**Kick-off: bench precision balance**

Laboratories and small production rooms need a top-loading balance for weighing into vessels all day, by hand or from a gripper. We expect to sell 4,000 a year in the middle of the market: cost matters, but after trust in the reading.

- Range 4,200 g, readable to 10 mg. A sister version on the same mechanics weighs to 10 kg, readable to 0.1 g.
- A 160 mm square tray stands flat. The full load may sit 40 mm off centre both ways. Moving 2 kg that far may change the reading by 50 mg at most.
- A 300 N push anywhere on the pan must not spoil the calibration.
- Users check and correct the span without handling loose weights.
- Bench space 250 x 350 mm; pan top at most 110 mm up, levelled. Mass under 6 kg.
- Benches slope by up to 5 mm per metre, in any direction.
- Rooms of 5 to 40 °C. Spills must stay out of the works. The outside is wiped with water or 70 % ethanol; whatever a spill lands on first lifts off without tools for the autoclave.
- Our 15 V adapter, plug 5.5 x 2.1 mm; 5 W at most.
- Nine-pin D-sub serial port, two USB-C ports, a 3 x 7 mm lock slot with room for a 22 mm lock head, and an M5 thread underneath for weighing below the bench.

We have a machine shop, a sheet-metal corner, and assembly and calibration rooms. Regular suppliers cover castings, forgings, plastics, rubber, pressings, springs, glass, magnets, electronics and finishing.

**Design reasoning**

**What the numbers ask for**

1. **Design load 120 N.** The sister version puts 98 N on the pan, and I add about a fifth. The finer version sets the resolution: 4,200 g / 10 mg is 420,000 steps.

**How to weigh it**

2. **Force compensation, not strain gauges.** A strain-gauge beam is cheaper and would suit 10 kg at 0.1 g, but 420,000 stable steps are beyond what I would trust to one. Instead a coil in a magnet holds the load, and its current is the reading.

3. **A 23:1 lever between pan and coil.** The coil has 545 turns at a mean diameter of 50 mm in about 0.5 T: 545 x π x 0.050 x 0.5 = 43 N/A, at 47 ohm. Holding 120 N directly would take 2.8 A and over 360 W. Through the lever it takes 120 / 23 / 43 = 0.12 A and 0.7 W.

4. **One-piece cell, aluminium 7075-T6.** Screwed-on flexures would creep at their joints. Here each hinge is the web between two reamed 4 mm holes. Holes on a 4.3 mm pitch leave 0.3 mm webs and make the short arm 4.3 mm; the coil sits 98.9 mm out. Thinner webs would be more sensitive, but 0.3 mm can be machined on ordinary mills.

5. **Four links take the off-centre moment.** They lie 35.4 mm apart in height, on 0.6 mm webs. Stress with the load at one side is estimated at 265 MPa, to be tested. 7075-T6 bears only about 160 MPa reversed over 5 x 10^8 cycles, so fatigue from all-day weighing, corner loads included, must be worked out before release. The upper links end 0.08 mm high, to cancel most of the corner error. Push and pull screws on two tongues trim the rest.

**Fitting a long cell under a low pan**

6. **The receiver sits 27 mm behind the pan's middle.** Centred, it would push the cell's front end to 163 mm ahead of the pan's middle, where its 55 mm height runs into the display under the sloping panel. Set back, it clears the display by about 1.5 mm. The coupling, which takes the load, then lies 9 mm behind the pan's middle, so loads at the front have the longest arm.

7. **Die-cast A380 chassis.** A plastic base carrying the cell would creep and tilt it. The 4 mm ribbed plate holds cell, feet, board and lifter. The PBT-GF30 shells, with 2.5 mm walls, enclose it; the base also forms the rear rest.

**Pan, spills and leaning hands**

8. **Pan 182 mm square, 1.2 mm stainless 304.** Inside its rounded edge 176 mm is flat. It lies on four silicone caps on a four-armed die-cast support. At 30 N each the caps give about 0.6 mm.

9. **Two overload paths.** Screws stand 1.5 mm under the support's posts. The pan's rim lands on the shield after 3 mm, so the housing takes the rest. But 300 N in the middle is 75 N a post and sinks the rim 2.5 mm: it reaches neither, and the cell bears it all.

10. **Air gaps, not seals.** A seal round a post would carry load. Collars 5 mm high surround the posts, under the caps' skirts. A lift-off stainless shield lies round them. Its corners are open, so a large spill runs off over the housing.

**Correcting the span**

11. **A built-in 1 kg weight.** A gear motor turns two acetal cams; a lifter lowers the weight 2.4 mm into hooks on the receiver, then drops 2.3 mm further. A solenoid would need holding current and warm the cell. The cams park on flats, so the gear's friction is enough to hold them.

12. **Temperature.** The samarium-cobalt magnet loses 0.035 % per kelvin, so a sensor sits in an aluminium core through its middle. If it follows within 0.02 K, the error is 7 ppm: 29 mg at 4,200 g, or three digits. That is the design's hardest limit. One digit needs 0.007 K: the sensor must be brought to that, or the built-in weight must correct the span as the temperature drifts.

**Standing firm**

13. **Two front feet, a fixed rest at the back, two rear feet.** Four feet alone rock; three points alone let a load at a rear corner lie outside the triangle. The user levels on the rest with the front feet, then lowers the rear feet until they touch.

**Making it at 4,000 a year**

- **Injection moulding:** shells, feet, cams and trim. Even walls, draft and cored bosses.
- **Die casting, then machining:** chassis and pan support. Ribs and draft; stock on the seats isn't in the model yet.
- **Milling:** the cell. Hinges are reamed in the solid block; lever and receiver are cut free last, bedded in wax.
- **Drawing:** the pan, from a laser-cut blank.
- **Laser, with bending where needed:** shield, hooks, lifter, bracket, keepers, leaves, cell cover and socket plate. Volumes don't pay for stamping tools. Lifter and bracket bores are reamed after bending, to be in line.
- **Turning:** magnet pot, pole plate, core, coil former and weight. Gap faces are cut in one chucking.
- **Sawing and milling:** the rod between the cams, from drawn bar.
- **Compression moulding:** silicone caps, and the port cover with its shallow undercut.
- **Cut and ground glass** for the panel; **die-cut film** to bond it.
- **Bought:** magnet, wire, emitter, split photodiode, temperature sensor, display, touch key, gear motor, bubble level, sockets, inserts, dowels and screws. The bare board is made and populated outside.

**Order of assembly**

1. Press the dowels into the cell; fit the wound coil, then the magnet unit from below.
2. Fit trim screw, stops, light pair, hooks and cover.
3. Build motor, cams, rod and lifter into their bracket.
4. Screw board, socket plate, bracket and cell to the chassis; add weight, leaves, keepers and overload screws.
5. Fit the pan support, set the overload screws by feeler through its hollow posts, and trim the corner error.
6. Lay the chassis in the base. Bond glass, display, key and trim to the housing, plug in the display's lead, and close with four screws from below.
7. Add feet, port cover, caps, shield and pan. Level the pan and glue in the bubble level true to it.
8. Cycle the temperature, measure linearity and store the corrections.

**Check against the brief**

| Target | Verdict |
|---|---|
| 4,200 g at 10 mg | to be tested; magnet temperature may cost three digits at full load |
| 10 kg at 0.1 g | to be tested; coil and cell sized for 120 N |
| 160 mm tray flat | met, 176 mm |
| Full load 40 mm off centre both ways | to be tested; at 120 N and 45 mm the rim sinks an estimated 2.7 of its 3 mm |
| 50 mg when 2 kg is moved | to be tested; needs the trim, as 0.01 mm at the upper links' hinges costs about 0.6 g with 4 kg at 45 mm |
| 300 N push | to be tested; the webs' stress with all of it on the cell comes first |
| Span without loose weights | met |
| 250 x 350 mm | met, about 219 x 318 without plugs; 32 mm is left for those, to be checked against their length |
| Pan top 110 mm | met, 94; under 100 with the front feet 6 mm out |
| Under 6 kg | met, 4.8 kg estimated |
| Slope 5 mm/m | to be tested; a front foot is 267 mm from the rest, so needs 1.3 mm, and can go in 1.5, which leaves little for tolerances: sum them, and make the feet's heads thinner if they need more, as the base has only 0.5 mm to rise under the chassis |
| 5 to 40 °C | to be tested |
| Spills kept out | to be tested; open shield corners, and small gaps at the socket plate's lower corners, which must be closed |
| Wiping with ethanol | to be tested on the bonded panel |
| Lift-off parts for the autoclave | met, bare stainless pan and shield |
| 15 V, 5 W | to be tested; 4 W estimated |
| Ports, lock slot, M5 thread | serial port, slot and M5 thread met; supply jack and USB-C sockets have openings but aren't modelled yet; a 22 mm lock head just touches the notch's top, which must go up, and the plate's top edge with it; the 1 mm plate's hold on a pulled lock is to be tested |
| Mid-market cost | not costed; parts, tools and calibration time are still to be priced |

design.py (build123d, millimetres) builds the pieces and their assembly, and ends with product, the parts list, where each made piece names the folder of its shop programs. Its other words: bodies: what moves as one, the first standing still; joins: how the copies of a body hold; joints: a tree, each at 0 in the pose drawn; after: joints that move first; holds_by: the pair that keeps a setting, or hand, or load; loose: taken away before the rest moves; lifted: off the floor for this move; stops: copies that meet at the end of a range; followers: pushed along until they touch; cables: drawn only; order: each copy with the way it comes from, and how far; show: about six seconds of the product at work; comes_out: pulls right out; bends: pressed aside as the other moves; in_place: wound, tied or threaded where it sits; limbs: a latch, tab or flap that bends as part of its piece; carries: the load of its use; yearly: how many are made in a year; spec: the ratings, loads, sizes and flows of such a product. Part 1 of 2:

FILE: design.py
"""Top-loading precision balance: a one-piece force-compensation cell, and a built-in weight that a motor puts on."""

import math
from functools import cache

from build123d import *


UP = (Align.CENTER, Align.CENTER, Align.MIN)
DOWN = (Align.CENTER, Align.CENTER, Align.MAX)
CUT, KEEP = Mode.SUBTRACT, Mode.INTERSECT
M3_CLEAR, M4_CLEAR, M4_CLOSE, PRESS, SLIP = 3.4, 4.5, 4.3, 0.02, 0.03
DOWEL_D, DOWEL_L = 3, 10
DRAFT, CAST_DRAFT = 1, 2
EDGE_BREAK = 0.3  # on cut sheet that a hand meets


def both(x, y):
    return [(-x, y), (x, y)]


# Pan, shield and caps; the middle of the pan is x = y = 0
HEIGHT, DECK = 94, 77
PAN, PAN_DEPTH, PAN_T, PAN_CORNER, PAN_EDGE = 182, 13, 1.2, 5, 2.7
SHIELD, SHIELD_T, SHIELD_ANGLE = 191, 1, 94
FLANGE_ROOT, FLANGE_TIP, FLANGE_H = 175, 164, 9.3
POST_AT, POST_D, POST_TOP = 78.5, 11, 85
POSTS = both(POST_AT, -POST_AT) + both(POST_AT, POST_AT)
CAP_D, CAP_TOP_D, CAP_BRIM, CAP_ROOF, CAP_STEM, CAP_STEM_L = 22, 15.5, (1.5, 2.3), 5, 6, 6
CAP_H = HEIGHT - PAN_T - POST_TOP
COLLAR_BORE, COLLAR_D, COLLAR_H, SHIELD_HOLE = 14.5, 18, 5, 23
CAPACITY, SINK, CAP_SINK = 120, 1, 0.6  # newtons; how far the pan's rim sinks under them, and the caps' share of that
OVERLOAD = HEIGHT - PAN_DEPTH - DECK - SHIELD_T  # the pan lands on the shield at 360 N; with the whole load in the middle of a quarter it sinks 2.7

# Housing and base
WIDTH, FRONT, REAR, WALL = 219, -202, 115, 2.5
INSIDE_R = WALL / 2  # in the corners of both shells
FRONT_R, PLAN_Z, END_LEAN = 468, 25, 2
REAR_R, REAR_FLAT = 45, 150
BACK_R, BACK_Y, BACK_LEAN = 380, 108, 16  # higher up the back is bowed, and leans in to the deck
# Sections: y, height of the arched rim, half width and height of the crease
ROWS = [(-210, 21.5, 100.5, 62), (-169, 33.5, 102.5, 70.5), (-128, 43.5, 104.5, 76), (-87, 47.5, 105, 77.5), (-46, 45.5, 104.5, 75),
        (-5, 38.5, 103.5, 71), (36, 29, 102.5, 67), (77, 20, 101.5, 63), (118, 11.5, 100.5, 59)]
SHOULDER_TOP, SIDE_BULGE, SHOULDER_HOLLOW = (90, 82), 0.02, 0.08
KNEE, KNEE_R, SLOPE, CORNER_R = -94.5, 30, 17.5, 2
BASE_Z, BASE_HALF, BASE_TOP_HALF, BASE_LAP, BASE_INSET = 4.5, 103, 106, 2, 4.2
CHIN_Y, CHIN_Z, STEP_Y = -180, 10, (-131, -121)
PILLARS = both(90, -112) + both(90, 12)
PILLAR_TOP, BOSS_D, COUNTERBORE = 38, 10.5, 8.5
INSERT_HOLE, INSERT_L, INSERT_HEAD = 5.6, 8, (8, 1)  # headed heat-set insert M4
NOTCH_W, NOTCH_TOP, LOCK_ROOM = 122, 38, 11  # for the sockets at the back, and a lock's head 22 across
PORT_D = 16  # for weighing below the balance
FOOT_D, FOOT_H, FOOT_RIM, FOOT_RIBS = 30, 8.5, 3, 32
FOOT_THREAD, FOOT_PITCH, FOOT_TOP = 8, 1.25, 27
FEET = both(90.5, -155) + both(90.5, 96)
REAR_SEAT, REST_D = 11.5, 14  # the rear feet screw in to this height; a fixed rest between them then carries the back
REST = (0, FEET[2][1])
POCKET_ROOF = 1.4  # over the rear feet

# Glass panel, in its own plane: y runs up the slope from the knee
PANEL = Plane((0, KNEE, DECK), x_dir=(1, 0, 0), z_dir=Vector(0, 0, 1).rotate(Axis.X, SLOPE))
GLASS_W, GLASS_T, FILM_T, GLASS_GAP = 209, 2, 0.5, 0.3
GLASS_TOP, GLASS_FOOT = (-30.5, -18), (-97, -109)  # at the corners, in the middle
SEAT = GLASS_T + FILM_T
TRIM_L, TRIM_W = 212, 2.2
SCREEN, SCREEN_Y = (131, 54), -66
DISPLAY, DISPLAY_SOCKET = (139, 61, 4.5), (-60, 20, 4)
KEY_AT = (-75.5, -88)  # on and standby
KEY = (11, 15, 1.5)
LEVEL_AT, LEVEL_HOLE = (87, -47), 13.5
LEVEL_D, LEVEL_H, LEVEL_Z = 12, 6, 51
WELL = tuple(PANEL.from_local_coords((*LEVEL_AT, -SEAT / 2)))[:2]

# Cell block: y runs from the lever's pivot to the tail, z from the underside
CELL_Y, CELL_Z, CELL_H = 5, 19, 40
CELL = Location((0, CELL_Y, CELL_Z), (0, 0, 180))
HINGE_D = 4
WEB = 0.3
LINK_WEB, CROSS_WEB = 0.6, 0.6  # 265 MPa with the whole load on one side of the pan
LINK_T = HINGE_D + LINK_WEB
SHORT_ARM, RATIO = HINGE_D + WEB, 23
COIL_Y = RATIO * SHORT_ARM
RECEIVER, RECEIVER_BACK, LINK_START, LINK_END, FLARE, WIDE_END, CELL_END = -29, -15, -10, 66, (70, 78), 124, 141
NOSE_HALF, LINK_HALF, TAIL_HALF, JAW_HALF, CHEEK, CHANNEL_HALF, SIDE_DEPTH = 24, 42, 52, 19, 10, 11, 12
WINDOW_END, CHANNEL_LAND = LINK_END + 4, 1.5  # the channel's walls start this far before the window's end, clear of the magnet's bore
SLOT, SLOT_STEPS, PIVOT_Z, COUPLING_Z, TOE_Z = 5, (20, 50), 23, 10, 7
BAR_Y, BAR_Z = (4.5, 11.5), (13, PIVOT_Z - SLOT / 2)
LEVER_W, LEVER_TOP, VANE_W, VANE_TAPER, VANE_END = 8, 31, 3, (110, 120), 133
JAW_TOP, TAIL_BAR = 36, 135
# Corner load. The upper links end LINK_RISE high, which cancels what the webs' stiffness adds under a load in front or behind.
# Each ends on a tongue, which two screws bend through a long arm: a turn is 0.05 at the hinge, or 3 g with 4 kg at 45 off centre
LINK_RISE, TONGUE_X, TONGUE_Y, TRIM_SLOT = 0.08, (30, 44.5), (81, 88), 3
PUSH_SCREWS, PULL_SCREWS, PULL_DEPTH = both(49, 120), both(49, 113), 19
COVER_HALF, COVER_Z, COVER_T, COVER_SCREWS = 28.5, 19, 1, both(18, COIL_Y)
EYE_Y, EYE_Z, EYE_D, SLIT, SLIT_DEPTH = 131, (PIVOT_Z + LEVER_TOP) / 2, 5, 0.4, 2.8
EYE_SEAT, EYE_SEAT_D, EYE_FLAT, EYE_SCREWS = JAW_HALF - 1, 6.5, 2, both((JAW_HALF + CHANNEL_HALF) / 2, EYE_Z)
STOP_D, STOP_L, STOP_GAP = 3, 24, 0.3
STOPS_Z = (PIVOT_Z - STOP_GAP - STOP_D / 2, LEVER_TOP + STOP_GAP + STOP_D / 2)
LOAD_Y = (RECEIVER + RECEIVER_BACK) / 2
SUPPORT_SCREWS, SUPPORT_DOWELS = both(19, LOAD_Y), both(11, LOAD_Y)
CELL_SCREWS, CELL_DOWELS = both(44, COIL_Y - 18) + both(44, COIL_Y + 18), both(46, COIL_Y)
HOOK_SCREW_Z, HOOK_DOWELS_Z, TRIM_SCREW_Y, COIL_SCREW_PITCH = 17, (9, 25), 30, 12
THREAD_DEPTH, DOWEL_DEPTH = 7, 7.5
LINK_HINGES = [(y, z + rise * (z > LINK_T)) for y, rise in ((LINK_START + SLOT / 2, 0), (LINK_END, LINK_RISE)) for z in (0, LINK_T, CELL_H - LINK_T, CELL_H)]
PIVOT_HOLE = (SHORT_ARM / 2, PIVOT_Z)
COUPLING_HOLES = [(-k * SHORT_ARM / 2, z) for k in (1, 3) for z in (COUPLING_Z, PIVOT_Z)]
CROSS_HOLES = both((HINGE_D + CROSS_WEB) / 2, (COUPLING_Z + PIVOT_Z) / 2)

# Magnet and coil. 545 turns of 0.2 wire in a mean 0.5 T give 43 N/A at 47 ohm: 12.2 kg takes 0.12 A and 0.7 W, and 6.5 V at 40 C
POT_D, POT_BORE, POT_H, POT_FLANGE, POT_FLOOR, POT_PCD, POT_PLAY = 62, 54, 18, 77, 5, 70, 0.06
POT_SCREWS = [(POT_PCD / 2 * math.cos(a), POT_PCD / 2 * math.sin(a)) for a in map(math.radians, (30, 150, 210, 330))]
UNDER_THREADS = {5: [(0, LOAD_Y)], 4: CELL_SCREWS, 3: [(x, COIL_Y + y) for x, y in POT_SCREWS]}
MAGNET_D, MAGNET_H, CORE_D, CORE_PLAY, CORE_HEAD, SENSOR_D, SENSOR_L = 45, 12, 10, 0.04, (14, 2), 3, 12
FORMER_BORE, FORMER_WALL, FORMER_RIM, COIL_D, COIL_Z, FORMER_BOSS = 46, 0.8, 1, 53, (9.5, 19.5), 20
FORMER_CEILING, FORMER_ROOF, TERMINAL = 19, 21.5, (-19, 114, CELL_H + 1.5)
LEADS = [Vector(1, 0).rotate(Axis.Z, angle) for angle in (106, 110)]
SENSOR_TIP = MAGNET_H / 2 + 1.5

# Internal weight and its lifter, parked
WEIGHT_Y, WEIGHT_Z, WEIGHT_D, WEIGHT_L, WEIGHT_DROP = 53, 42, 34, 168, 2.4
GROOVE, HOOK_NECK, ARM_NECK, CONE = (22, 40), 14, 12, 1
HOOK_T, LIFTER_T, BRACKET_T = 2, 3, 3
HOOK_SLOT = (4.2, DOWEL_D + 0.2)
LIFTER_HALF, BRACKET_HALF, LIFTER_TOP, LIFTER_WEB = 34, 37.5, 66, (72, 94)
ARM_PIVOT, PIN_D, PIN_L = (8, 41), 3, 8
CAM_AT, CAM_D, CAM_THROW, CAM_FLAT, CAM_W = (83, 41), 14, 4, 0.2, 3.5
JOURNAL_D, JOURNAL_L, CAM_SOCKET, CAM_L = 5, 2.7, 7, 13
MOTOR_SCREW_PITCH, MOTOR_HOLE, MOTOR_SINK, SHAFT_D, SHAFT_FLAT = 9, 1.8, 3.2, 3, 2.5
BRACKET_FLOOR, BRACKET_SCREWS, GUIDE_AIR = (37, 65), both(18, 42), 1.2
LEAF_POSTS, LEAF, LEAF_PRESS = both(69, 28), (12, 36, 0.5), 0.8
LEAF_Z = WEIGHT_Z + WEIGHT_D / 2 - LEAF_PRESS
# In a knock the weight meets a pair of posts after 0.7 endwise, or a keeper after 0.5 upward, long before hooks or pan support
KEEPER, KEEPER_X, KEEPER_REACH, KEEPER_PITCH, KEEPER_Z = (16, 24, 3), WEIGHT_L / 2 + 4.8, 3, 14, WEIGHT_Z + WEIGHT_D / 2 + 0.5
KEEPER_POSTS = [(x, y + s * KEEPER_PITCH / 2) for x, y in both(KEEPER_X, WEIGHT_Y) for s in (-1, 1)]

# Chassis, pan support, board and socket plate
CHASSIS_Z, CHASSIS_T, CHASSIS_HALF, CHASSIS_FRONT, CHASSIS_INSET = 13, 4, 99, -165, 7
CHASSIS_TOP = CHASSIS_Z + CHASSIS_T
RIB_X, RIB_TOP, RIM_TOP, FOOT_BOSS_TOP = TAIL_HALF + 5, 32, 20, 29
REST_TOP, POST_GAP = 52, 1.5  # a screw under each post of the pan support takes what exceeds 100 N there; weighing sinks a post 1.2 at most
HOOK_Y, MAGNET_Y = CELL_Y - LOAD_Y, CELL_Y - COIL_Y
SUPPORT_PAD, SUPPORT_T, SUPPORT_TOP, ARM_END = 1.5, 2.5, 73, 17
SUPPORT_Z = CELL_Z + CELL_H
BOARD, BOARD_Y, BOARD_Z = (140, 43, 1.6), 87.5, 21
BOARD_TOP = BOARD_Z + BOARD[2]
BOARD_SCREWS = both(65, 71) + both(64, 102)
PLATE_Y, PLATE_T, PLATE_W, PLATE_Z, PLATE_R, TAB_W = 111, 1, 138, (16, 39), 15, 10
SOCKETS = {"supply": -36, "usb 1": -20, "usb 2": -4, "serial": 22, "lock": NOTCH_W / 2 - LOCK_ROOM}  # x of each, at the back
PLUGS = {"display": -53.5, "emitter": -41, "coil": 42, "sensors": 52}  # x of each, near the board's front edge
PLUG_Y, CLIP_Y, CABLE_Z = 72.5, 42, 19.5  # the clips hold the cables down, clear of the weight
MOTOR_PLUG, SERIAL_Y, SERIAL_H, SERIAL_PITCH = (-65, 88), 100.4, 6.3, 25


def outline(points):
    """A sketch through points (x, y); a third number rounds that corner."""
    with BuildSketch() as sketch:
        Polygon(*[p[:2] for p in points], align=None)
        for x, y, radius in (p for p in points if len(p) == 3):
            fillet(sketch.vertices().sort_by_distance((x, y, 0))[0], radius)
    return sketch.sketch


def stroke(points, width):
    """What a round tool of this width covers on its way through the points."""
    return Face(Wire.make_polygon(points, close=False).offset_2d(width / 2))


def mirrored(half):
    return half + [(-x, *rest) for x, *rest in reversed(half)]


def peg(d, root, tip, draft=DRAFT, mode=Mode.ADD):
    """A drafted boss or core pin between two heights, d across at its tip."""
    radii = (d / 2 + abs(tip - root) * math.tan(math.radians(draft)), d / 2)
    with Locations((0, 0, min(root, tip))):
        Cone(*(radii if tip > root else radii[::-1]), abs(tip - root), align=UP, mode=mode)


def rod(d, z0, z1, mode=Mode.ADD):
    with Locations((0, 0, z0)):
        Cylinder(d / 2, z1 - z0, align=UP, mode=mode)


def roots(part, z):
    """The edges along which ribs and bosses rise from a plate's top."""
    return [e for f in part.faces() if abs(f.bounding_box().min.Z - z) < 1e-3 < f.bounding_box().size.Z for e in f.edges().group_by(Axis.Z)[0]]


def ridges(part):
    """The edges at which a solid has an outside corner; shallow creases don't count."""
    found = []
    for edge in part.edges():
        normals = [face.normal_at(edge @ 0.5) for face in part.faces() if edge in face.edges()]
        turn = normals[0] - normals[-1]
        if turn.length > 0.4 and not part.is_inside(edge @ 0.5 + turn / 10):
            found.append(edge)
    return found


def rounded(hollow, skip_z=math.inf):
    """A shell's hollow with its corners rounded, but for those at one height."""
    return hollow.fillet(INSIDE_R, [e for e in ridges(hollow) if abs(e.center().Z - skip_z) > 0.01])


def broken(sheet, t):
    """A sheet of this thickness with its cut edges rounded along both faces."""
    return sheet.fillet(EDGE_BREAK, [e for e in ridges(sheet) if e.length > 4 * t])


def turned(profile):
    """A piece revolved about z from points (r, z)."""
    with BuildPart() as part:
        with BuildSketch(Plane.XZ):
            add(outline(profile))
        revolve(axis=Axis.Z)
    return part.part


def channel(half, z_web, z_tip, t):
    """The section of a sheet bent to a U, at an inside radius of one thickness."""
    way = math.copysign(t, z_tip - z_web)
    return outline(mirrored([(half, z_web, 2 * t), (half, z_tip), (half - t, z_tip), (half - t, z_web + way, t)]))


def under_cell(places):
    """Places (x, y) of the cell, in the product."""
    return [(x, CELL_Y - y) for x, y in places]


def dee(play=0):
    """The section of the motor's shaft, with its flat toward y."""
    with BuildSketch() as sketch:
        Circle((SHAFT_D + play) / 2)
        with Locations((0, SHAFT_FLAT - (SHAFT_D - play) / 2)):
            Rectangle(SHAFT_D, SHAFT_D, align=(Align.CENTER, Align.MIN), mode=CUT)
    return sketch.sketch


def vee(y, z, neck, top):
    """A square notch in which a neck at (y, z) lies, from its rear horn to its front one."""
    apex = z - neck / 2 * math.sqrt(2)
    return [(y + top - apex, top, 1), (y, apex, 2), (y - top + apex, top, 1)]


# ---- Pan and shield

def make_pan():
    with BuildPart() as pan:
        with BuildSketch():
            RectangleRounded(PAN, PAN, PAN_CORNER)
        extrude(amount=-PAN_DEPTH)
        fillet(pan.edges().group_by(Axis.Z)[-1], PAN_EDGE)
        offset(amount=-PAN_T, openings=pan.faces().sort_by(Axis.Z)[0])
    return pan.part


def shield_sheet():
    half = SHIELD / 2 - 2 * SHIELD_T
    with BuildPart() as flange:
        with BuildSketch(Plane.XZ.offset(-half)):
            Rectangle(FLANGE_ROOT, SHIELD_T, align=(Align.CENTER, Align.MIN))
        bend = Axis((0, half, 2 * SHIELD_T), (1, 0, 0))
        revolve(axis=bend, revolution_arc=SHIELD_ANGLE)
        with BuildSketch():
            add(outline(mirrored([(FLANGE_ROOT / 2, half), (FLANGE_TIP / 2, half + FLANGE_H, 3)])))
        add(extrude(amount=SHIELD_T, mode=Mode.PRIVATE).rotate(bend, SHIELD_ANGLE))
    with BuildPart() as shield:
        with BuildSketch():
            RectangleRounded(2 * half, 2 * half, half - FLANGE_ROOT / 2)
            with Locations(*POSTS):
                Circle(SHIELD_HOLE / 2, mode=CUT)
        extrude(amount=SHIELD_T)
        with PolarLocations(0, 4):
            add(flange.part)
    return shield.part


def make_shield():
    return broken(shield_sheet(), SHIELD_T)


def make_cap():
    """A column of 50 Shore A that springs under the pan, at about 50 N/mm; its conical skirt leads pan and shield in, and roofs the collar."""
    (low, high), stem, r, rim, top = CAP_BRIM, CAP_STEM / 2 + 0.2, POST_D / 2, CAP_D / 2, CAP_TOP_D / 2
    return turned([(0, -CAP_STEM_L), (stem - 0.6, -CAP_STEM_L), (stem, 1 - CAP_STEM_L), (stem, 0), (r, 0), (r, CAP_ROOF, 0.6), (top - 0.5, CAP_ROOF, 0.6),
                   (rim - 1.7, low), (rim, low), (rim, high), (top, CAP_H, 0.8), (0, CAP_H)])


@cache
def pan_support_casting():
    top, post_top = SUPPORT_TOP - SUPPORT_Z, POST_TOP - SUPPORT_Z
    hub = (0, HOOK_Y)
    with BuildPart() as support:
        with BuildSketch(Plane.XY.offset(SUPPORT_PAD)):
            with Locations(hub):
                RectangleRounded(52, 34, 6)
            for post in POSTS:
                add(stroke([hub, post], 16))
            with Locations(*POSTS):
                RectangleRounded(ARM_END, ARM_END, 3)
        extrude(amount=SUPPORT_T)
        for post in POSTS:
            with BuildSketch(Plane.XY.offset(SUPPORT_PAD)):
                add(stroke([hub, post], 4.5))
            extrude(amount=top - SUPPORT_PAD, taper=CAST_DRAFT)
        with Locations(hub):
            peg(10, SUPPORT_PAD, top, CAST_DRAFT)
            peg(5, top, SUPPORT_PAD + SUPPORT_T, CAST_DRAFT, CUT)
        with BuildSketch(Plane.XY.offset(SUPPORT_PAD)):
            with Locations(hub):
                RectangleRounded(2 * NOSE_HALF - 2, RECEIVER_BACK - RECEIVER, 2)
        extrude(amount=-SUPPORT_PAD, taper=CAST_DRAFT)
        with Locations(*POSTS):
            peg(POST_D, SUPPORT_PAD, post_top)
            peg(4, post_top, SUPPORT_PAD, 1.5, CUT)
        fillet(roots(support, SUPPORT_PAD + SUPPORT_T), 1)
    return support.part


def make_pan_support():
    with BuildPart() as support:
        add(pan_support_casting())
        with Locations(*[(x, y, POST_TOP - SUPPORT_Z) for x, y in POSTS]):
            rod(CAP_STEM, -CAP_STEM_L - 2, 0, CUT)
        for d, places in ((M4_CLOSE, SUPPORT_SCREWS), (DOWEL_D + SLIP, SUPPORT_DOWELS)):
            with Locations(*under_cell(places)):
                rod(d, 0, SUPPORT_PAD + SUPPORT_T, CUT)
    return support.part


# ---- Housing, base and feet

@cache
def below_rim(lift=0):
    """All that lies under the housing's arched rim."""
    with BuildPart() as below:
        with BuildSketch(Plane.YZ):
            with BuildLine():
                arch = Spline(*[(y, z + lift) for y, z, _, _ in ROWS])
                Polyline(arch @ 0, (-300, (arch @ 0).Y), (-300, -60), (200, -60), (200, (arch @ 1).Y), arch @ 1)
            make_face()
        extrude(amount=200, both=True)
    return below.part


def plan(inset):
    """The bowed front and the rounded back, seen from above; the sides are left long."""
    r = REAR_R - inset
    with BuildSketch() as sketch:
        with Locations((0, REAR - REAR_R - 200)):
            RectangleRounded(REAR_FLAT + 2 * r, 400 + 2 * r, r)
        with Locations((0, FRONT + FRONT_R)):
            Circle(FRONT_R - inset, mode=KEEP)
    return sketch.sketch


def housing_section(y, rim, crease_x, crease_z, inset):
    low, crease, top = Vector(WIDTH / 2, rim), Vector(crease_x, crease_z), Vector(SHOULDER_TOP)
    side_in, shoulder_in = (v.normalized().rotate(Axis.Z, 90) for v in (crease - low, top - crease))
    low += side_in * (inset + 0.3) - (crease - low).normalized() * (3 + inset)
    crease += (side_in + shoulder_in) * inset / (1 + side_in.dot(shoulder_in))
    top += shoulder_in * inset
    with BuildSketch(Plane.XZ.offset(-y)) as section:
        with BuildLine():
            SagittaArc(low, crease, -SIDE_BULGE * (crease - low).length)
            SagittaArc(crease, top, SHOULDER_HOLLOW * (top - crease).length)
            mirror(about=Plane.YZ)
            Line(*both(low.X, low.Y))
            Line(*both(top.X, top.Y))
        make_face()
    return section.sketch


def glass_outline(grow=0, foot=GLASS_FOOT):
    half = GLASS_W / 2 + grow
    with BuildSketch() as sketch:
        with BuildLine():
            upper = ThreePointArc((-half, GLASS_TOP[0] + grow), (0, GLASS_TOP[1] + grow), (half, GLASS_TOP[0] + grow))
            lower = ThreePointArc((-half, foot[0] - grow), (0, foot[1] - grow), (half, foot[0] - grow))
            Line(upper @ 0, lower @ 0)
            Line(upper @ 1, lower @ 1)
        make_face()
        fillet(sketch.vertices(), 1)
    return sketch.sketch


def glass_foot():
    """The circle along the glass's lower edge: its centre's y and its radius."""
    rise = GLASS_FOOT[0] - GLASS_FOOT[1]
    radius = ((GLASS_W / 2) ** 2 + rise ** 2) / (2 * rise)
    return GLASS_FOOT[1] + radius, radius


@cache
def housing_body(inset):
    """The housing as a solid, this far under its skin, with the glass's seat and the level's well."""
    fall = math.tan(math.radians(SLOPE))
    knee = Vector(KNEE + inset * math.tan(math.radians(SLOPE / 2)), DECK - inset)
    with BuildPart() as body:
        loft([housing_section(*row, inset) for row in ROWS])
        with BuildSketch():
            add(plan(inset - PLAN_Z * math.tan(math.radians(END_LEAN))))
        extrude(amount=HEIGHT, taper=END_LEAN, mode=KEEP)
        with Locations((0, BACK_Y - BACK_R)):
            radius, lean = BACK_R - inset, math.tan(math.radians(BACK_LEAN))
            Cone(radius + DECK * lean, radius + (DECK - HEIGHT) * lean, HEIGHT, rotation=(0, 0, -90), align=UP, mode=KEEP)
        if not inset:
            fillet([e for e in body.edges() if e.center().Y < -180 and abs(e.center().X) > 100 and e.bounding_box().size.Y < 10], CORNER_R)
        with BuildSketch(Plane.YZ):
            add(outline([(knee.X - 130, knee.Y - 130 * fall), (knee.X, knee.Y, KNEE_R - inset), (130, knee.Y), (130, 0), (knee.X - 130, 0)]))
        extrude(amount=WIDTH, both=True, mode=KEEP)
        with BuildSketch(PANEL.offset(-SEAT - inset)):
            add(glass_outline(GLASS_GAP + 1.4 * inset, foot=(-125, -130)))
        extrude(amount=20, dir=(0, 0, 1), mode=CUT)
        with Locations(WELL):
            peg(LEVEL_D + 0.2 + 1.6 * inset, DECK, LEVEL_Z - inset, mode=CUT)
    return body.part


def make_housing():
    with BuildPart() as bosses:
        with Locations(*PILLARS):
            end = PILLAR_TOP + INSERT_HEAD[1]
            peg(BOSS_D, DECK, end, 0.6)
            peg(4.6, end, DECK, 0.6, CUT)
            rod(INSERT_HOLE, end, end + INSERT_L + 1.5, CUT)
        add(housing_body(WALL / 2) + below_rim(), mode=KEEP)
    with BuildPart() as housing:
        add(housing_body(0))
        add(rounded(housing_body(WALL)), mode=CUT)
        add(below_rim(), mode=CUT)
        add(bosses.part)
        # Collars keep spills out of the air gaps round the posts, and their feet locate the shield
        with Locations(*POSTS):
            peg(COLLAR_D, DECK - 1, DECK + COLLAR_H)
            rod(SHIELD_HOLE - 1, DECK - 1, DECK + SHIELD_T)
            peg(COLLAR_BORE, DECK - 2 * WALL, DECK + COLLAR_H, mode=CUT)
        # Ledge for the trim, window for display and key, notch for the sockets
        centre, radius = glass_foot()
        with BuildSketch(PANEL.offset(-SEAT)):
            with Locations((0, GLASS_FOOT[1])):
                Rectangle(WIDTH + 10, 40)
            with Locations((0, centre)):
                Circle(radius - 0.6, mode=CUT)
        extrude(amount=10, dir=(0, 0, 1), mode=CUT)
        with BuildSketch(PANEL.offset(-SEAT + 0.5)):
            with Locations((0, SCREEN_Y + 0.7)):
                RectangleRounded(DISPLAY[0] + 1.5, DISPLAY[1] + 2.5, 1.5)
            with Locations((KEY_AT[0] + 2, KEY_AT[1] + 0.4)):
                RectangleRounded(KEY[0] + 5.5, KEY[1] + 2, 1.5)
        extrude(amount=WALL + 1.5, dir=(0, 0, -1), mode=CUT)
        add(notch(), mode=CUT)
    return housing.part


def notch():
    with BuildPart() as room:
        with BuildSketch(Plane.XZ.offset(10 - REAR)):
            add(outline(mirrored([(NOTCH_W / 2 + 2, 0), (NOTCH_W / 2, NOTCH_TOP, LOCK_ROOM)])))
        extrude(amount=-100)
    return room.part


@cache
def base_body(inset):
    """The base as a solid, this far under its skin; it runs on above the rim."""
    floor, ramp = BASE_Z + inset, inset / 4
    with BuildPart() as body:
        for y, rim, _, _ in ROWS:
            lean, top = (BASE_TOP_HALF - BASE_HALF) / (rim + BASE_LAP - BASE_Z), rim + BASE_LAP + 2 + inset
            with BuildSketch(Plane.XZ.offset(-y)):
                Polygon(*mirrored([(BASE_HALF - inset + lean * (z - BASE_Z), z) for z in (0, top)]), align=None)
        loft()
        with BuildSketch():
            add(plan(BASE_INSET + inset))
        extrude(amount=DECK, taper=-END_LEAN, mode=KEEP)
        # The underside steps up over the front feet, and the chin slopes out at 45 degrees
        with BuildSketch(Plane.YZ):
            add(outline([(-220, CHIN_Z + inset), (STEP_Y[0] + ramp, CHIN_Z + inset, 10 + inset), (STEP_Y[1] + ramp, floor), (130, floor), (130, DECK), (-220, DECK)]))
        extrude(amount=WIDTH, both=True, mode=KEEP)
        chin = FRONT + FRONT_R - CHIN_Y - CHIN_Z - inset * math.sqrt(2)
        with Locations((0, FRONT + FRONT_R)):
            Cone(chin, chin + DECK, DECK, rotation=(0, 0, 90), align=UP, mode=KEEP)
        with Locations(*FEET[2:]):
            peg(FOOT_D + 2 + 1.6 * inset, 0, REAR_SEAT + POCKET_ROOF * inset / WALL, 15, CUT)
        with Locations(*PILLARS):
            peg(COUNTERBORE + 1.8 * inset, 0, CHASSIS_Z - WALL + inset, mode=CUT)
    return body.part


def make_base():
    with BuildPart() as base:
        add(base_body(0))
        add(rounded(base_body(WALL), skip_z=REAR_SEAT + POCKET_ROOF), mode=CUT)  # the chassis's edge needs the corners on the pockets' roofs
        add(below_rim(BASE_LAP), mode=KEEP)
        # The rest is a cup that reaches from the bench to the chassis
        with Locations(REST):
            peg(REST_D, BASE_Z + 1, 0, 3)
            peg(REST_D, BASE_Z + 1, CHASSIS_Z)
            peg(REST_D - 4.5, CHASSIS_Z, WALL, mode=CUT)
        for d, places in ((M4_CLEAR, PILLARS), (FOOT_THREAD + 1, FEET), (PORT_D, [(0, HOOK_Y)])):
            with Locations(*places):
                rod(d, 0, CHASSIS_Z + 0.1, CUT)
    return base.part


def make_foot():
    r, stem, rim, web = FOOT_D / 2, FOOT_THREAD / 2, FOOT_RIM, FOOT_H - WALL
    with BuildPart() as foot:
        add(turned([(1.9, 0), (4.5, 0), (4.7, web, 1), (r - 3.2, web, 1), (r - 3, rim), (r, rim), (r - 0.15, FOOT_H, 0.8), (stem, FOOT_H, 0.4),
                    (stem, FOOT_TOP - 0.8), (stem - 0.8, FOOT_TOP), (0, FOOT_TOP), (0, FOOT_TOP - 5), (1.6, FOOT_TOP - 5)]))
        with PolarLocations(r + 0.8, FOOT_RIBS, 180 / FOOT_RIBS):
            peg(2.4, FOOT_H, rim, 1.3, CUT)
    return foot.part


def make_port_cover():
    """A soft plug; its bead catches above the base's floor."""
    r = PORT_D / 2
    return turned([(0, -1.5), (r + 3, -1.5, 0.5), (r + 3, 0), (r, 0), (r, WALL), (r + 0.4, WALL + 0.5), (r - 0.6, WALL + 2), (r - 1.8, WALL + 2), (r - 1.8, 0, 0.5), (0, 0)])


# ---- Panel

def make_glass():
    with BuildPart() as glass:
        with BuildSketch():
            add(glass_outline())
            with Locations(LEVEL_AT):
                Circle(LEVEL_HOLE / 2, mode=CUT)
        extrude(amount=-GLASS_T)
    return glass.part


def make_film():
    """Black adhesive film: it bonds glass, display and housing, and seals the panel."""
    with BuildPart() as film:
        with BuildSketch():
            add(glass_outline())
            with Locations(LEVEL_AT):
                Circle(LEVEL_HOLE / 2, mode=CUT)
            with Locations((0, SCREEN_Y)):
                RectangleRounded(*SCREEN, 0.5, mode=CUT)
        extrude(amount=FILM_T)
    return film.part


def make_trim():
    """It guards the lower edge of the glass."""
    centre, radius = glass_foot()
    with BuildPart() as trim:
        with BuildSketch():
            with Locations((0, centre)):
                Circle(radius + 0.1 + TRIM_W)
                Circle(radius + 0.1, mode=CUT)
            with Locations((0, GLASS_FOOT[1])):
                Rectangle(TRIM_L, 40, mode=KEEP)
        extrude(amount=SEAT)
        fillet(trim.edges().group_by(Axis.Z)[-1].sort_by(Axis.Y)[0], 1.5)
    return trim.part


# ---- Weighing cell

def cheek(y, *radius, inside=CHEEK):
    """A point on the inner face of the V that the links and the carrier's beams form."""
    return (NOSE_HALF - inside + (y - LINK_START) * (LINK_HALF - NOSE_HALF) / (LINK_END - LINK_START), y, *radius)


def cell_plan():
    return mirrored([(NOSE_HALF, RECEIVER, 2), (NOSE_HALF, LINK_START, 8.2), cheek(FLARE[0], 8.2, inside=0), (TAIL_HALF, FLARE[1], 2), (TAIL_HALF, WIDE_END, 2),
                     (JAW_HALF, WIDE_END, 8.2), (JAW_HALF, CELL_END, 2)])


def cell_pockets():
    """Each pocket's outline and floor, from below and from above."""
    large, small = 4.2, 3.2
    strip, front = LEVER_W / 2, cheek(RECEIVER_BACK, large)
    toe = [(strip, -SHORT_ARM / 2), (strip, RECEIVER_BACK, large), front]

    def tail(end):
        return [cheek(WINDOW_END, large), (2 * CHANNEL_HALF, WINDOW_END, large), (CHANNEL_HALF, WINDOW_END - CHANNEL_LAND), (CHANNEL_HALF, end, large)]

    window = mirrored([front, *tail(CELL_END + 10)])
    lever = mirrored([(strip, -1.5 * SHORT_ARM), (strip, VANE_TAPER[0]), (VANE_W / 2, VANE_TAPER[1], 10), (VANE_W / 2, VANE_END)])
    below = {"under the crossbar": (mirrored([*toe, cheek(BAR_Y[1] + 6, large)]), BAR_Z[0]),
             "behind the coupling": (mirrored([*toe, cheek(BAR_Y[0], small)]), PIVOT_Z),
             "under the lever": (mirrored([cheek(BAR_Y[1], large), *tail(TAIL_BAR)]), PIVOT_Z)}
    above = {"over the lever": (window, LEVER_TOP),
             "before the coupling": (mirrored([front, cheek(-1.5 * SHORT_ARM, large)]), TOE_Z),
             "round the lever": (window, BAR_Z[1])}
    return below, above, lever


def cell_slots():
    """The slots that free links, crossbar, tongues and their arms from the carrier: centre lines (y, z), by the x of their floor."""
    low, high, first, last = LINK_T + SLOT / 2, CELL_H - LINK_T - SLOT / 2, LINK_START + SLOT / 2, -(SHORT_ARM + SLOT) / 2
    behind, under, steps = BAR_Y[1] + SLOT / 2, BAR_Z[0] - SLOT / 2, (*SLOT_STEPS, LINK_END)
    return {SIDE_DEPTH: [[(steps[0], low), (first, low), (first, high), (steps[0], high)], [(last, high), (last, low)],
                         [(last, under), (behind, under)], [(behind, low), (behind, PIVOT_Z), (3.5, PIVOT_Z)]],
            **{math.floor(cheek(start - SLOT / 2)[0] * 2) / 2: [[(start, z), (end, z)] for z in (low, high)] for start, end in zip(steps, steps[1:])},
            TONGUE_X[0]: [[(LINK_END, high), (TONGUE_Y[1], high)]], TONGUE_X[1]: [[(TONGUE_Y[1], high), (WIDE_END + SLOT, high)]]}


def trim_slots():
    """Centre lines (x, y) of the slots from above, on both sides of each tongue."""
    return [[(s * x, y) for y in ends] for s in (-1, 1) for x, ends in zip(TONGUE_X, ((LINK_END, TONGUE_Y[1]), (TONGUE_Y[0], WIDE_END + TRIM_SLOT)))]


@cache
def make_cell():
    """Receiver, four links, coupling, lever and carrier in one piece; each hinge is the web between two reamed holes.
    The coupling's third, crosswise hinge keeps the moment of an off-centre load from the lever."""
    below, above, lever = cell_pockets()
    with BuildPart() as cell:
        with BuildSketch():
            add(outline(cell_plan()))
        extrude(amount=CELL_H)
        with Locations((0, WIDE_END, JAW_TOP)):
            Box(2 * TAIL_HALF, CELL_END, CELL_H, align=(Align.CENTER, Align.MIN, Align.MIN), mode=CUT)
        for points, floor in below.values():
            extrude(outline(points), floor, mode=CUT)
        for name, (points, floor) in above.items():
            with BuildSketch(Plane.XY.offset(floor)):
                add(outline(points))
                if name == "round the lever":
                    add(outline(lever), mode=CUT)
            extrude(amount=CELL_H, mode=CUT)
        with Locations((0, COIL_Y)):
            rod(POT_D, 0, PIVOT_Z, CUT)
        for path in trim_slots():
            with BuildSketch(Plane.XY.offset(CELL_H - LINK_T - 1)):
                add(stroke(path, TRIM_SLOT))
            extrude(amount=CELL_H, mode=CUT)
        # From the sides: slots, hinges, the hooks' holes, the light's bores and the stops
        for side in (1, -1):
            for floor, paths in cell_slots().items():
                for path in paths:
                    with BuildSketch(Plane.YZ.offset(side * floor)):
                        add(stroke(path, SLOT))
                    extrude(amount=side * TAIL_HALF, mode=CUT)
            for d, places, floor in ((HINGE_D, [*LINK_HINGES, PIVOT_HOLE], SIDE_DEPTH), (3, [(LOAD_Y, HOOK_SCREW_Z)], NOSE_HALF - THREAD_DEPTH),
                                     (DOWEL_D - PRESS, [(LOAD_Y, z) for z in HOOK_DOWELS_Z], NOSE_HALF - DOWEL_DEPTH - 1),
                                     (EYE_D, [(EYE_Y, EYE_Z)], CHANNEL_HALF - 1), (EYE_SEAT_D, [(EYE_Y, EYE_Z)], EYE_SEAT),
                                     *[(STOP_D - PRESS, [(EYE_Y, z) for z in STOPS_Z], CHANNEL_HALF - 1)] * (side > 0)):
                with BuildSketch(Plane.YZ.offset(side * floor)):
                    with Locations(*places):
                        Circle(d / 2)
                extrude(amount=side * TAIL_HALF, mode=CUT)
        with BuildSketch(Plane.YZ):
            with Locations(*COUPLING_HOLES):
                Circle(HINGE_D / 2)
        extrude(amount=TAIL_HALF, both=True, mode=CUT)
        with BuildSketch(Plane.XZ):
            with Locations(*CROSS_HOLES):
                Circle(HINGE_D / 2)
        extrude(amount=-RECEIVER, mode=CUT)
        with BuildSketch(Plane.XZ.offset(-CELL_END)):
            with Locations(*EYE_SCREWS):
                Circle(1.5)
        extrude(amount=CELL_END - EYE_Y, mode=CUT)
        with Locations((0, VANE_END, EYE_Z)):
            Box(LEVER_W, 2 * SLIT_DEPTH, SLIT, mode=CUT)
        # Upright holes; the M5 takes the hook for weighing below
        for d, places in UNDER_THREADS.items():
            with Locations(*places):
                rod(d, 0, 2 * d + 2, CUT)
        with Locations(*CELL_DOWELS):
            rod(DOWEL_D + SLIP, 0, DOWEL_DEPTH, CUT)
        for d, places, depth in ((4, SUPPORT_SCREWS, 10), (DOWEL_D - PRESS, SUPPORT_DOWELS, DOWEL_DEPTH), (3, COVER_SCREWS + PUSH_SCREWS, THREAD_DEPTH),
                                 (3, PULL_SCREWS, PULL_DEPTH), (M3_CLEAR, PULL_SCREWS, LINK_T + 1)):
            with Locations(*places):
                rod(d, CELL_H - depth, CELL_H, CUT)
        with Locations((0, TRIM_SCREW_Y)):
            rod(3, PIVOT_Z, LEVER_TOP, CUT)
        with Locations((0, COIL_Y - COIL_SCREW_PITCH / 2), (0, COIL_Y + COIL_SCREW_PITCH / 2)):
            rod(2.7, PIVOT_Z, LEVER_TOP, CUT)
    return cell.part


def make_cell_cover():
    """It roofs the lever's channel and shuts it before and behind the coil, so that no dust reaches the magnet's gap."""
    top = CELL_H + COVER_T
    with BuildPart() as cover:
        with BuildSketch(Plane.YZ):
            with Locations((COIL_Y, 0)):
                add(channel(COVER_HALF, top, COVER_Z, COVER_T))
        extrude(amount=TAIL_HALF, both=True)
        with BuildSketch():
            with Locations((0, COIL_Y)):
                Rectangle(2 * CHANNEL_HALF - 1, 2 * COVER_HALF)
                RectangleRounded(2 * CHANNEL_HALF + 6, 2 * COVER_HALF - 7, 1)
                RectangleRounded(2 * COVER_SCREWS[1][0] + 10, 10, 3)
            with Locations(*COVER_SCREWS):
                Circle(M3_CLEAR / 2, mode=CUT)
            with Locations((-CHANNEL_HALF, TERMINAL[1])):
                RectangleRounded(8, 9, 1, mode=CUT)
        extrude(amount=top, mode=KEEP)
        for width, way in ((LEVER_W, -1), (VANE_W, 1)):
            with Locations((0, COIL_Y + way * COVER_HALF, 0)):
                Box(width + 2, 4 * COVER_T, LEVER_TOP + 1, align=UP, mode=CUT)
    return cover.part


def make_pot():
    r, core = (POT_D - POT_PLAY) / 2, CORE_D / 2
    with BuildPart() as pot:
        add(turned([(core, -POT_FLOOR), (POT_FLANGE / 2, -POT_FLOOR), (POT_FLANGE / 2, 0), (r, 0), (r, POT_H - 0.5), (r - 0.5, POT_H), (POT_BORE / 2, POT_H),
                    (POT_BORE / 2, 0), (core, 0)]))
        with Locations(*POT_SCREWS):
            rod(M3_CLEAR, -POT_FLOOR, 0, CUT)
    return pot.part


def make_pole():
    return make_ring(MAGNET_D, CORE_D, 0, POT_H - MAGNET_H)


def make_core():
    """It centres magnet and pole plate in the pot, leads the coil's heat past the magnet, and holds the sensor in the magnet's middle."""
    d, thick = CORE_HEAD
    with BuildPart() as core:
        rod(CORE_D - CORE_PLAY, -POT_FLOOR, POT_H - 0.5)
        rod(d, -POT_FLOOR - thick, -POT_FLOOR)
        chamfer(core.edges().sort_by(Axis.Z)[-1], 0.5)
        rod(SENSOR_D + 0.1, -POT_FLOOR - thick, SENSOR_TIP, CUT)
    return core.part


def make_former():
    bore, tube, r, (low, high) = FORMER_BORE / 2, FORMER_BORE / 2 + FORMER_WALL, COIL_D / 2, COIL_Z
    with BuildPart() as former:
        add(turned([(0, FORMER_CEILING), (bore, FORMER_CEILING), (bore, low - FORMER_RIM), (r, low - FORMER_RIM), (r, low), (tube, low), (tube, high), (r, high),
                    (r, FORMER_ROOF), (FORMER_BOSS / 2, FORMER_ROOF), (FORMER_BOSS / 2, PIVOT_Z), (0, PIVOT_Z)]))
        with GridLocations(0, COIL_SCREW_PITCH, 1, 2):
            rod(2.5, FORMER_CEILING, PIVOT_Z, CUT)
    return former.part


# ---- Internal weight

def weight_half():
    """Each groove has a neck for a hook and a thinner one for an arm; a cone beside each centres the weight on whichever carries it."""
    r, hook, arm = WEIGHT_D / 2, NOSE_HALF - 0.1, LIFTER_HALF - LIFTER_T - 0.1
    return [(r, GROOVE[0]), (HOOK_NECK / 2 + CONE, GROOVE[0]), (HOOK_NECK / 2 + CONE, hook - CONE), (HOOK_NECK / 2, hook), (HOOK_NECK / 2, arm - CONE),
            (ARM_NECK / 2, arm), (ARM_NECK / 2, GROOVE[1]), (r, GROOVE[1]), (r, WEIGHT_L / 2 - 1), (r - 1, WEIGHT_L / 2), (0, WEIGHT_L / 2)]


def make_weight():
    return turned([(r, -z) for r, z in reversed(weight_half())] + weight_half())


def make_hook():
    """One on each side of the receiver, set by two dowels, in a hole and a slot; the weight lies in them while the span is adjusted."""
    y, (low, high) = HOOK_Y, (CELL_Z + z for z in HOOK_DOWELS_Z)
    with BuildPart() as hook:
        with BuildSketch():
            add(outline([(y - 5, low - 5, 2), (WEIGHT_Y + 10, low - 5, 4), (WEIGHT_Y + 10, 37, 1), *vee(WEIGHT_Y, WEIGHT_Z - WEIGHT_DROP, HOOK_NECK, 37),
                         (y + 12, 37, 3), (y + 5, high + 5, 2), (y - 5, high + 5, 2)]))
            with Locations((y, low)):
                Circle((DOWEL_D + SLIP) / 2, mode=CUT)
            with Locations((y, high)):
                SlotOverall(*HOOK_SLOT, rotation=90, mode=CUT)
            with Locations((y, CELL_Z + HOOK_SCREW_Z)):
                Circle(M3_CLEAR / 2, mode=CUT)
        extrude(amount=HOOK_T)
    return hook.part


def make_lifter():
    (y, z), (front, back), tail = ARM_PIVOT, LIFTER_WEB, CAM_AT[1] + CAM_THROW + CAM_D / 2 - CAM_FLAT
    neck = LIFTER_TOP - 2 * LIFTER_T - 1
    with BuildPart() as lifter:
        with BuildSketch(Plane.XZ):
            add(channel(LIFTER_HALF, LIFTER_TOP, 0, LIFTER_T))
        extrude(amount=-back)
        with BuildSketch(Plane.YZ):
            add(outline([(y - 5, z + 5, 4), (y - 5, z - 5, 4), (WEIGHT_Y - 12, 26.5, 10), (WEIGHT_Y + 6, 26.5, 6), (front - 1, 37, 6), (front - 1, tail, 1), (back, tail, 1), (back, LIFTER_TOP),
                         (front, LIFTER_TOP), (front, neck, 1), (WEIGHT_Y + 9, neck, 3), (WEIGHT_Y + 9, 39, 1), *vee(WEIGHT_Y, WEIGHT_Z, ARM_NECK, 39),
                         (WEIGHT_Y - 14, 39, 10), (y + 5, z + 5, 4)]))
            with Locations(ARM_PIVOT):
                Circle((PIN_D - PRESS) / 2, mode=CUT)
        extrude(amount=LIFTER_HALF, both=True, mode=KEEP)
    return lifter.part


def make_bracket():
    """Its cheeks carry the lifter and both cams, and pass the weight's necks without touching them; the left one holds the motor."""
    (front, back), slot, top = BRACKET_FLOOR, ARM_NECK / 2 + GUIDE_AIR, WEIGHT_Z + 6
    low, (y, z) = WEIGHT_Z - WEIGHT_DROP - slot - 1, CAM_AT
    with BuildPart() as bracket:
        with BuildSketch(Plane.XZ):
            add(channel(BRACKET_HALF, CHASSIS_TOP, top + 2, BRACKET_T))
        extrude(amount=-y - 10)
        with BuildSketch(Plane.YZ):
            add(outline([(front, CHASSIS_TOP), (back, CHASSIS_TOP), (back, z - 9, 3), (y + 10, z - 9, 3), (y + 10, top, 3), (WEIGHT_Y + slot, top, 2), (WEIGHT_Y + slot, low, 6),
                         (WEIGHT_Y - slot, low, 6), (WEIGHT_Y - slot, top, 2), (ARM_PIVOT[0] - 7, top, 3), (ARM_PIVOT[0] - 7, z - 7, 3), (front, CHASSIS_TOP + 10, 3)]))
            with Locations(ARM_PIVOT):
                Circle(PIN_D / 2 + 0.15, mode=CUT)
            with Locations(CAM_AT):
                Circle(JOURNAL_D / 2, mode=CUT)
        extrude(amount=BRACKET_HALF, both=True, mode=KEEP)
        with Locations(across(BRACKET_T - BRACKET_HALF, *CAM_AT)), GridLocations(MOTOR_SCREW_PITCH, 0, 2, 1):
            rod(MOTOR_HOLE, -BRACKET_T, 0, CUT)
            Cone(MOTOR_HOLE / 2, MOTOR_SINK / 2, (MOTOR_SINK - MOTOR_HOLE) / 2, align=DOWN, mode=CUT)
        with Locations(*BRACKET_SCREWS):
            rod(M3_CLEAR, 0, top, CUT)
    return bracket.part


def make_cam():
    """An eccentric on a journal of its own, so that the motor's shaft, loose in its socket, only turns it. Parked, the lifter lies on its flat.
    A reflex sensor on the board reads how near it is."""
    with BuildPart() as cam:
        with BuildSketch():
            with Locations((0, CAM_THROW)):
                Circle(CAM_D / 2)
            Rectangle(CAM_D, CAM_D + 2 * (CAM_THROW - CAM_FLAT), mode=KEEP)
        extrude(amount=CAM_W, taper=0.5)
        peg(JOURNAL_D - 0.13, 0, -JOURNAL_L, 0.5)
        peg(5.4, CAM_W, CAM_L)
        peg(SHAFT_D + 0.26, -JOURNAL_L, -1, 0.5, CUT)
        for play, mouth in ((0.22, -1), (-0.01, CAM_L)):
            with BuildSketch(Plane.XY.offset(mouth)):
                add(dee(play))
            extrude(amount=CAM_SOCKET - mouth, taper=0.5, mode=CUT)
    return cam.part


def make_cam_rod():
    """It ties the two cams together."""
    with BuildPart() as cam_rod:
        with BuildSketch():
            add(dee())
        extrude(amount=LIFTER_HALF - CAM_SOCKET, both=True)
    return cam_rod.part


def make_keeper():
    with BuildPart() as keeper:
        with BuildSketch():
            with Locations((-KEEPER_REACH, 0)):
                RectangleRounded(*KEEPER[:2], 3)
            with GridLocations(0, KEEPER_PITCH, 1, 2):
                Circle(M3_CLEAR / 2, mode=CUT)
        extrude(amount=KEEPER[2])
    return keeper.part


def make_leaf():
    """Drawn flat; the parked weight bends it up by LEAF_PRESS, against 5 N."""
    with BuildPart() as leaf:
        with BuildSketch():
            with Locations((0, (LEAF[1] - LEAF[0]) / 2)):
                RectangleRounded(*LEAF[:2], 3)
            Circle(M3_CLEAR / 2, mode=CUT)
        extrude(amount=LEAF[2])
    return leaf.part


# ---- Chassis, board and socket plate

def chassis_holes():
    """The machined holes: diameter, places, floor and mouth."""
    return {"cell": (M4_CLOSE, under_cell(CELL_SCREWS), CHASSIS_Z, CELL_Z), "dowel": (DOWEL_D - PRESS, under_cell(CELL_DOWELS), CHASSIS_Z, CELL_Z - 1),
            "foot": (FOOT_THREAD, FEET, CHASSIS_Z, FOOT_BOSS_TOP), "overload": (4, POSTS, REST_TOP - 12, REST_TOP),
            "leaf": (3, LEAF_POSTS, LEAF_Z - THREAD_DEPTH, LEAF_Z), "keeper": (3, KEEPER_POSTS, KEEPER_Z - 9, KEEPER_Z),
            "board": (3, BOARD_SCREWS, CHASSIS_Z, BOARD_Z), "bracket": (3, BRACKET_SCREWS, CHASSIS_Z, CHASSIS_TOP)}

@cache
def chassis_casting():
    side, front = PILLARS[1][0], CHASSIS_FRONT + 3
    ribs = [((s * RIB_X, front), (s * RIB_X, LEAF_POSTS[0][1] + 3), RIB_TOP) for s in (-1, 1)]
    ribs += [((s * side, FEET[0][1]), (s * side, FEET[2][1] - 2), RIM_TOP) for s in (-1, 1)]
    ribs += [((s * (RIB_X + 1), y), (s * (side - 1), y), RIM_TOP) for s in (-1, 1) for y in (PILLARS[0][1], -42, LEAF_POSTS[0][1])]
    ribs += [(*FEET[:2], RIM_TOP), (*KEEPER_POSTS[:2], REST_TOP), (*KEEPER_POSTS[2:], REST_TOP)]
    with BuildPart() as chassis:
        with BuildSketch(Plane.XY.offset(CHASSIS_Z)) as plate:
            add(plan(CHASSIS_INSET))
            with Locations((0, CHASSIS_FRONT)):
                Rectangle(2 * CHASSIS_HALF, 300, align=(Align.CENTER, Align.MIN), mode=KEEP)
            fillet(plate.vertices().group_by(Axis.Y)[0], 8)
            with Locations((0, MAGNET_Y)):
                Circle(POT_FLANGE / 2 + 2.5, mode=CUT)
            with Locations((0, HOOK_Y)):
                Circle(PORT_D / 2, mode=CUT)
        extrude(amount=CHASSIS_T, taper=CAST_DRAFT)
        for a, b, top in ribs:
            with BuildSketch(Plane.XY.offset(CHASSIS_TOP)):
                add(stroke([a, b], 3.6))
            extrude(amount=top - CHASSIS_TOP, taper=CAST_DRAFT)
        fillet(roots(chassis, CHASSIS_TOP), 0.8)
        for d, places, top in ((12.6, FEET, FOOT_BOSS_TOP), (10, PILLARS, PILLAR_TOP), (9, under_cell(CELL_SCREWS), CELL_Z),
                               (7, under_cell(CELL_DOWELS), CELL_Z - 1), (8, POSTS, REST_TOP), (6.5, LEAF_POSTS, LEAF_Z), (7, KEEPER_POSTS, KEEPER_Z),
                               (7, BOARD_SCREWS[:2], BOARD_Z), (7, BOARD_SCREWS[2:], BOARD_Z - PLATE_T)):
            with Locations(*places):
                peg(d, CHASSIS_TOP, top, 1.2)
                peg(d + (top - CHASSIS_TOP) / 25 - 0.2, CHASSIS_TOP, CHASSIS_TOP + 0.9, 45)  # its flared foot
        # The pillars are cored from below, so that the inserts' heads bear on their tops
        for d, places, root, tip in ((M4_CLEAR, PILLARS, CHASSIS_Z, PILLAR_TOP), (5.2, FEET, FOOT_BOSS_TOP, CHASSIS_Z)):
            with Locations(*places):
                peg(d, root, tip, 1.5, CUT)
    return chassis.part


def make_chassis():
    with BuildPart() as chassis:
        add(chassis_casting())
        for d, places, floor, mouth in chassis_holes().values():
            with Locations(*places):
                rod(d, floor, mouth, CUT)
    return chassis.part


def make_board():
    with BuildPart() as board:
        with BuildSketch():
            Rectangle(*BOARD[:2])
            with Locations(*[(x, y - BOARD_Y) for x, y in BOARD_SCREWS]):
                Circle(1.6, mode=CUT)
            with Locations((SOCKETS["serial"], SERIAL_Y - BOARD_Y)), GridLocations(SERIAL_PITCH, 0, 2, 1):
                Circle(1.6, mode=CUT)
        extrude(amount=BOARD[2])
    return board.part


def socket_plate_sheet():
    """Its two tabs lie under the board's rear screws. Openings: DC jack 5.5 x 2.1, two USB-C plugs, D-sub DE-9, lock slot 3 x 7."""
    tab_z, (x, y) = BOARD_Z - PLATE_T, BOARD_SCREWS[3]
    with BuildPart() as plate:
        with BuildSketch(Plane.YZ):
            add(outline([(y - 5, tab_z), (PLATE_Y, tab_z, 2 * PLATE_T), (PLATE_Y, PLATE_Z[1]), (PLATE_Y - PLATE_T, PLATE_Z[1]), (PLATE_Y - PLATE_T, BOARD_Z, PLATE_T), (y - 5, BOARD_Z)]))
        extrude(amount=PLATE_W / 2, both=True)
        fillet(plate.edges().filter_by(Axis.Y).group_by(Axis.Z)[-1], PLATE_R)
        Box(PLATE_W - 2 * TAB_W, 300, 2 * (BOARD_Z + 3), mode=CUT)
        with BuildSketch(Plane.XZ.offset(-PLATE_Y)):
            add(outline(mirrored([(PLATE_W / 2 - TAB_W - 1.5, PLATE_Z[0], 1), (PLATE_W / 2 - TAB_W - 1.5, BOARD_Z + 3)])))
        extrude(amount=PLATE_T)
        with BuildSketch(Plane.XZ.offset(-PLATE_Y)):
            with Locations((SOCKETS["supply"], BOARD_TOP + 6.5)):
                Rectangle(10, 13.5)
            with Locations((SOCKETS["usb 1"], BOARD_TOP + 1.6), (SOCKETS["usb 2"], BOARD_TOP + 1.6)):
                RectangleRounded(13, 7.5, 2)
            with Locations((SOCKETS["serial"], BOARD_TOP + SERIAL_H)):
                RectangleRounded(SERIAL_PITCH + 7, 10.5, 2)
            with Locations((SOCKETS["lock"], NOTCH_TOP - LOCK_ROOM)):
                RectangleRounded(7, 3, 1)
        extrude(amount=PLATE_T, mode=CUT)
        with Locations(*both(x, y)):
            rod(M3_CLEAR, tab_z, BOARD_Z, CUT)
    return plate.part


def make_socket_plate():
    return broken(socket_plate_sheet(), PLATE_T)


# ---- Bought parts

def make_screw(d, length):
    head, high = {2.5: (4.5, 2.5), 3: (5.5, 3), 4: (7, 4)}[d]
    with BuildPart() as screw:
        rod(head, 0, high)
        rod(d, -length, 0)
        with BuildSketch(Plane.XY.offset(high)):
            RegularPolygon(0.4 * d, 6, major_radius=False)
        extrude(amount=-high / 2, mode=CUT)
    return screw.part


def make_ring(d, bore, z0, z1):
    with BuildPart() as ring:
        rod(d, z0, z1)
        if bore:
            rod(bore, z0, z1, CUT)
    return ring.part


def make_block(x, y, z):
    with BuildPart() as block:
        Box(x, y, z, align=DOWN)
    return block.part


def make_nut(d):
    with BuildPart() as nut:
        with BuildSketch():
            RegularPolygon({3: 5.5, 4: 7}[d] / 2, 6, major_radius=False)
            Circle(d / 2, mode=CUT)
        extrude(amount=d / 2)
    return nut.part


def make_insert():
    """Its knurl, 6.3 across, melts into the boss and is drawn at its root"""
    with BuildPart() as insert:
        rod(INSERT_HEAD[0], 0, INSERT_HEAD[1])
        rod(INSERT_HOLE + 0.1, INSERT_HEAD[1], INSERT_HEAD[1] + INSERT_L)
        rod(4, 0, INSERT_HEAD[1] + INSERT_L, CUT)
    return insert.part


def make_eye():
    """Emitter or photodiode. The collar sets its depth; a set screw on the flat clamps it, and turns the split parallel to the slit."""
    with BuildPart() as eye:
        rod(EYE_D - SLIP, 0, EYE_SEAT - 4)
        with Locations((EYE_FLAT, 0, 0)):
            Box(EYE_D, EYE_D, EYE_SEAT, align=(Align.MIN, Align.CENTER, Align.MIN), mode=CUT)
        rod(EYE_SEAT_D - 0.5, -2, 0)
    return eye.part


def make_display():
    """The socket on its back takes the lead from the board, so that the housing comes off by itself."""
    with BuildPart() as display:
        Box(*DISPLAY, align=DOWN)
        with Locations((*DISPLAY_SOCKET[:2], -DISPLAY[2])):
            Box(13, 5, DISPLAY_SOCKET[2], align=DOWN)
    return display.part
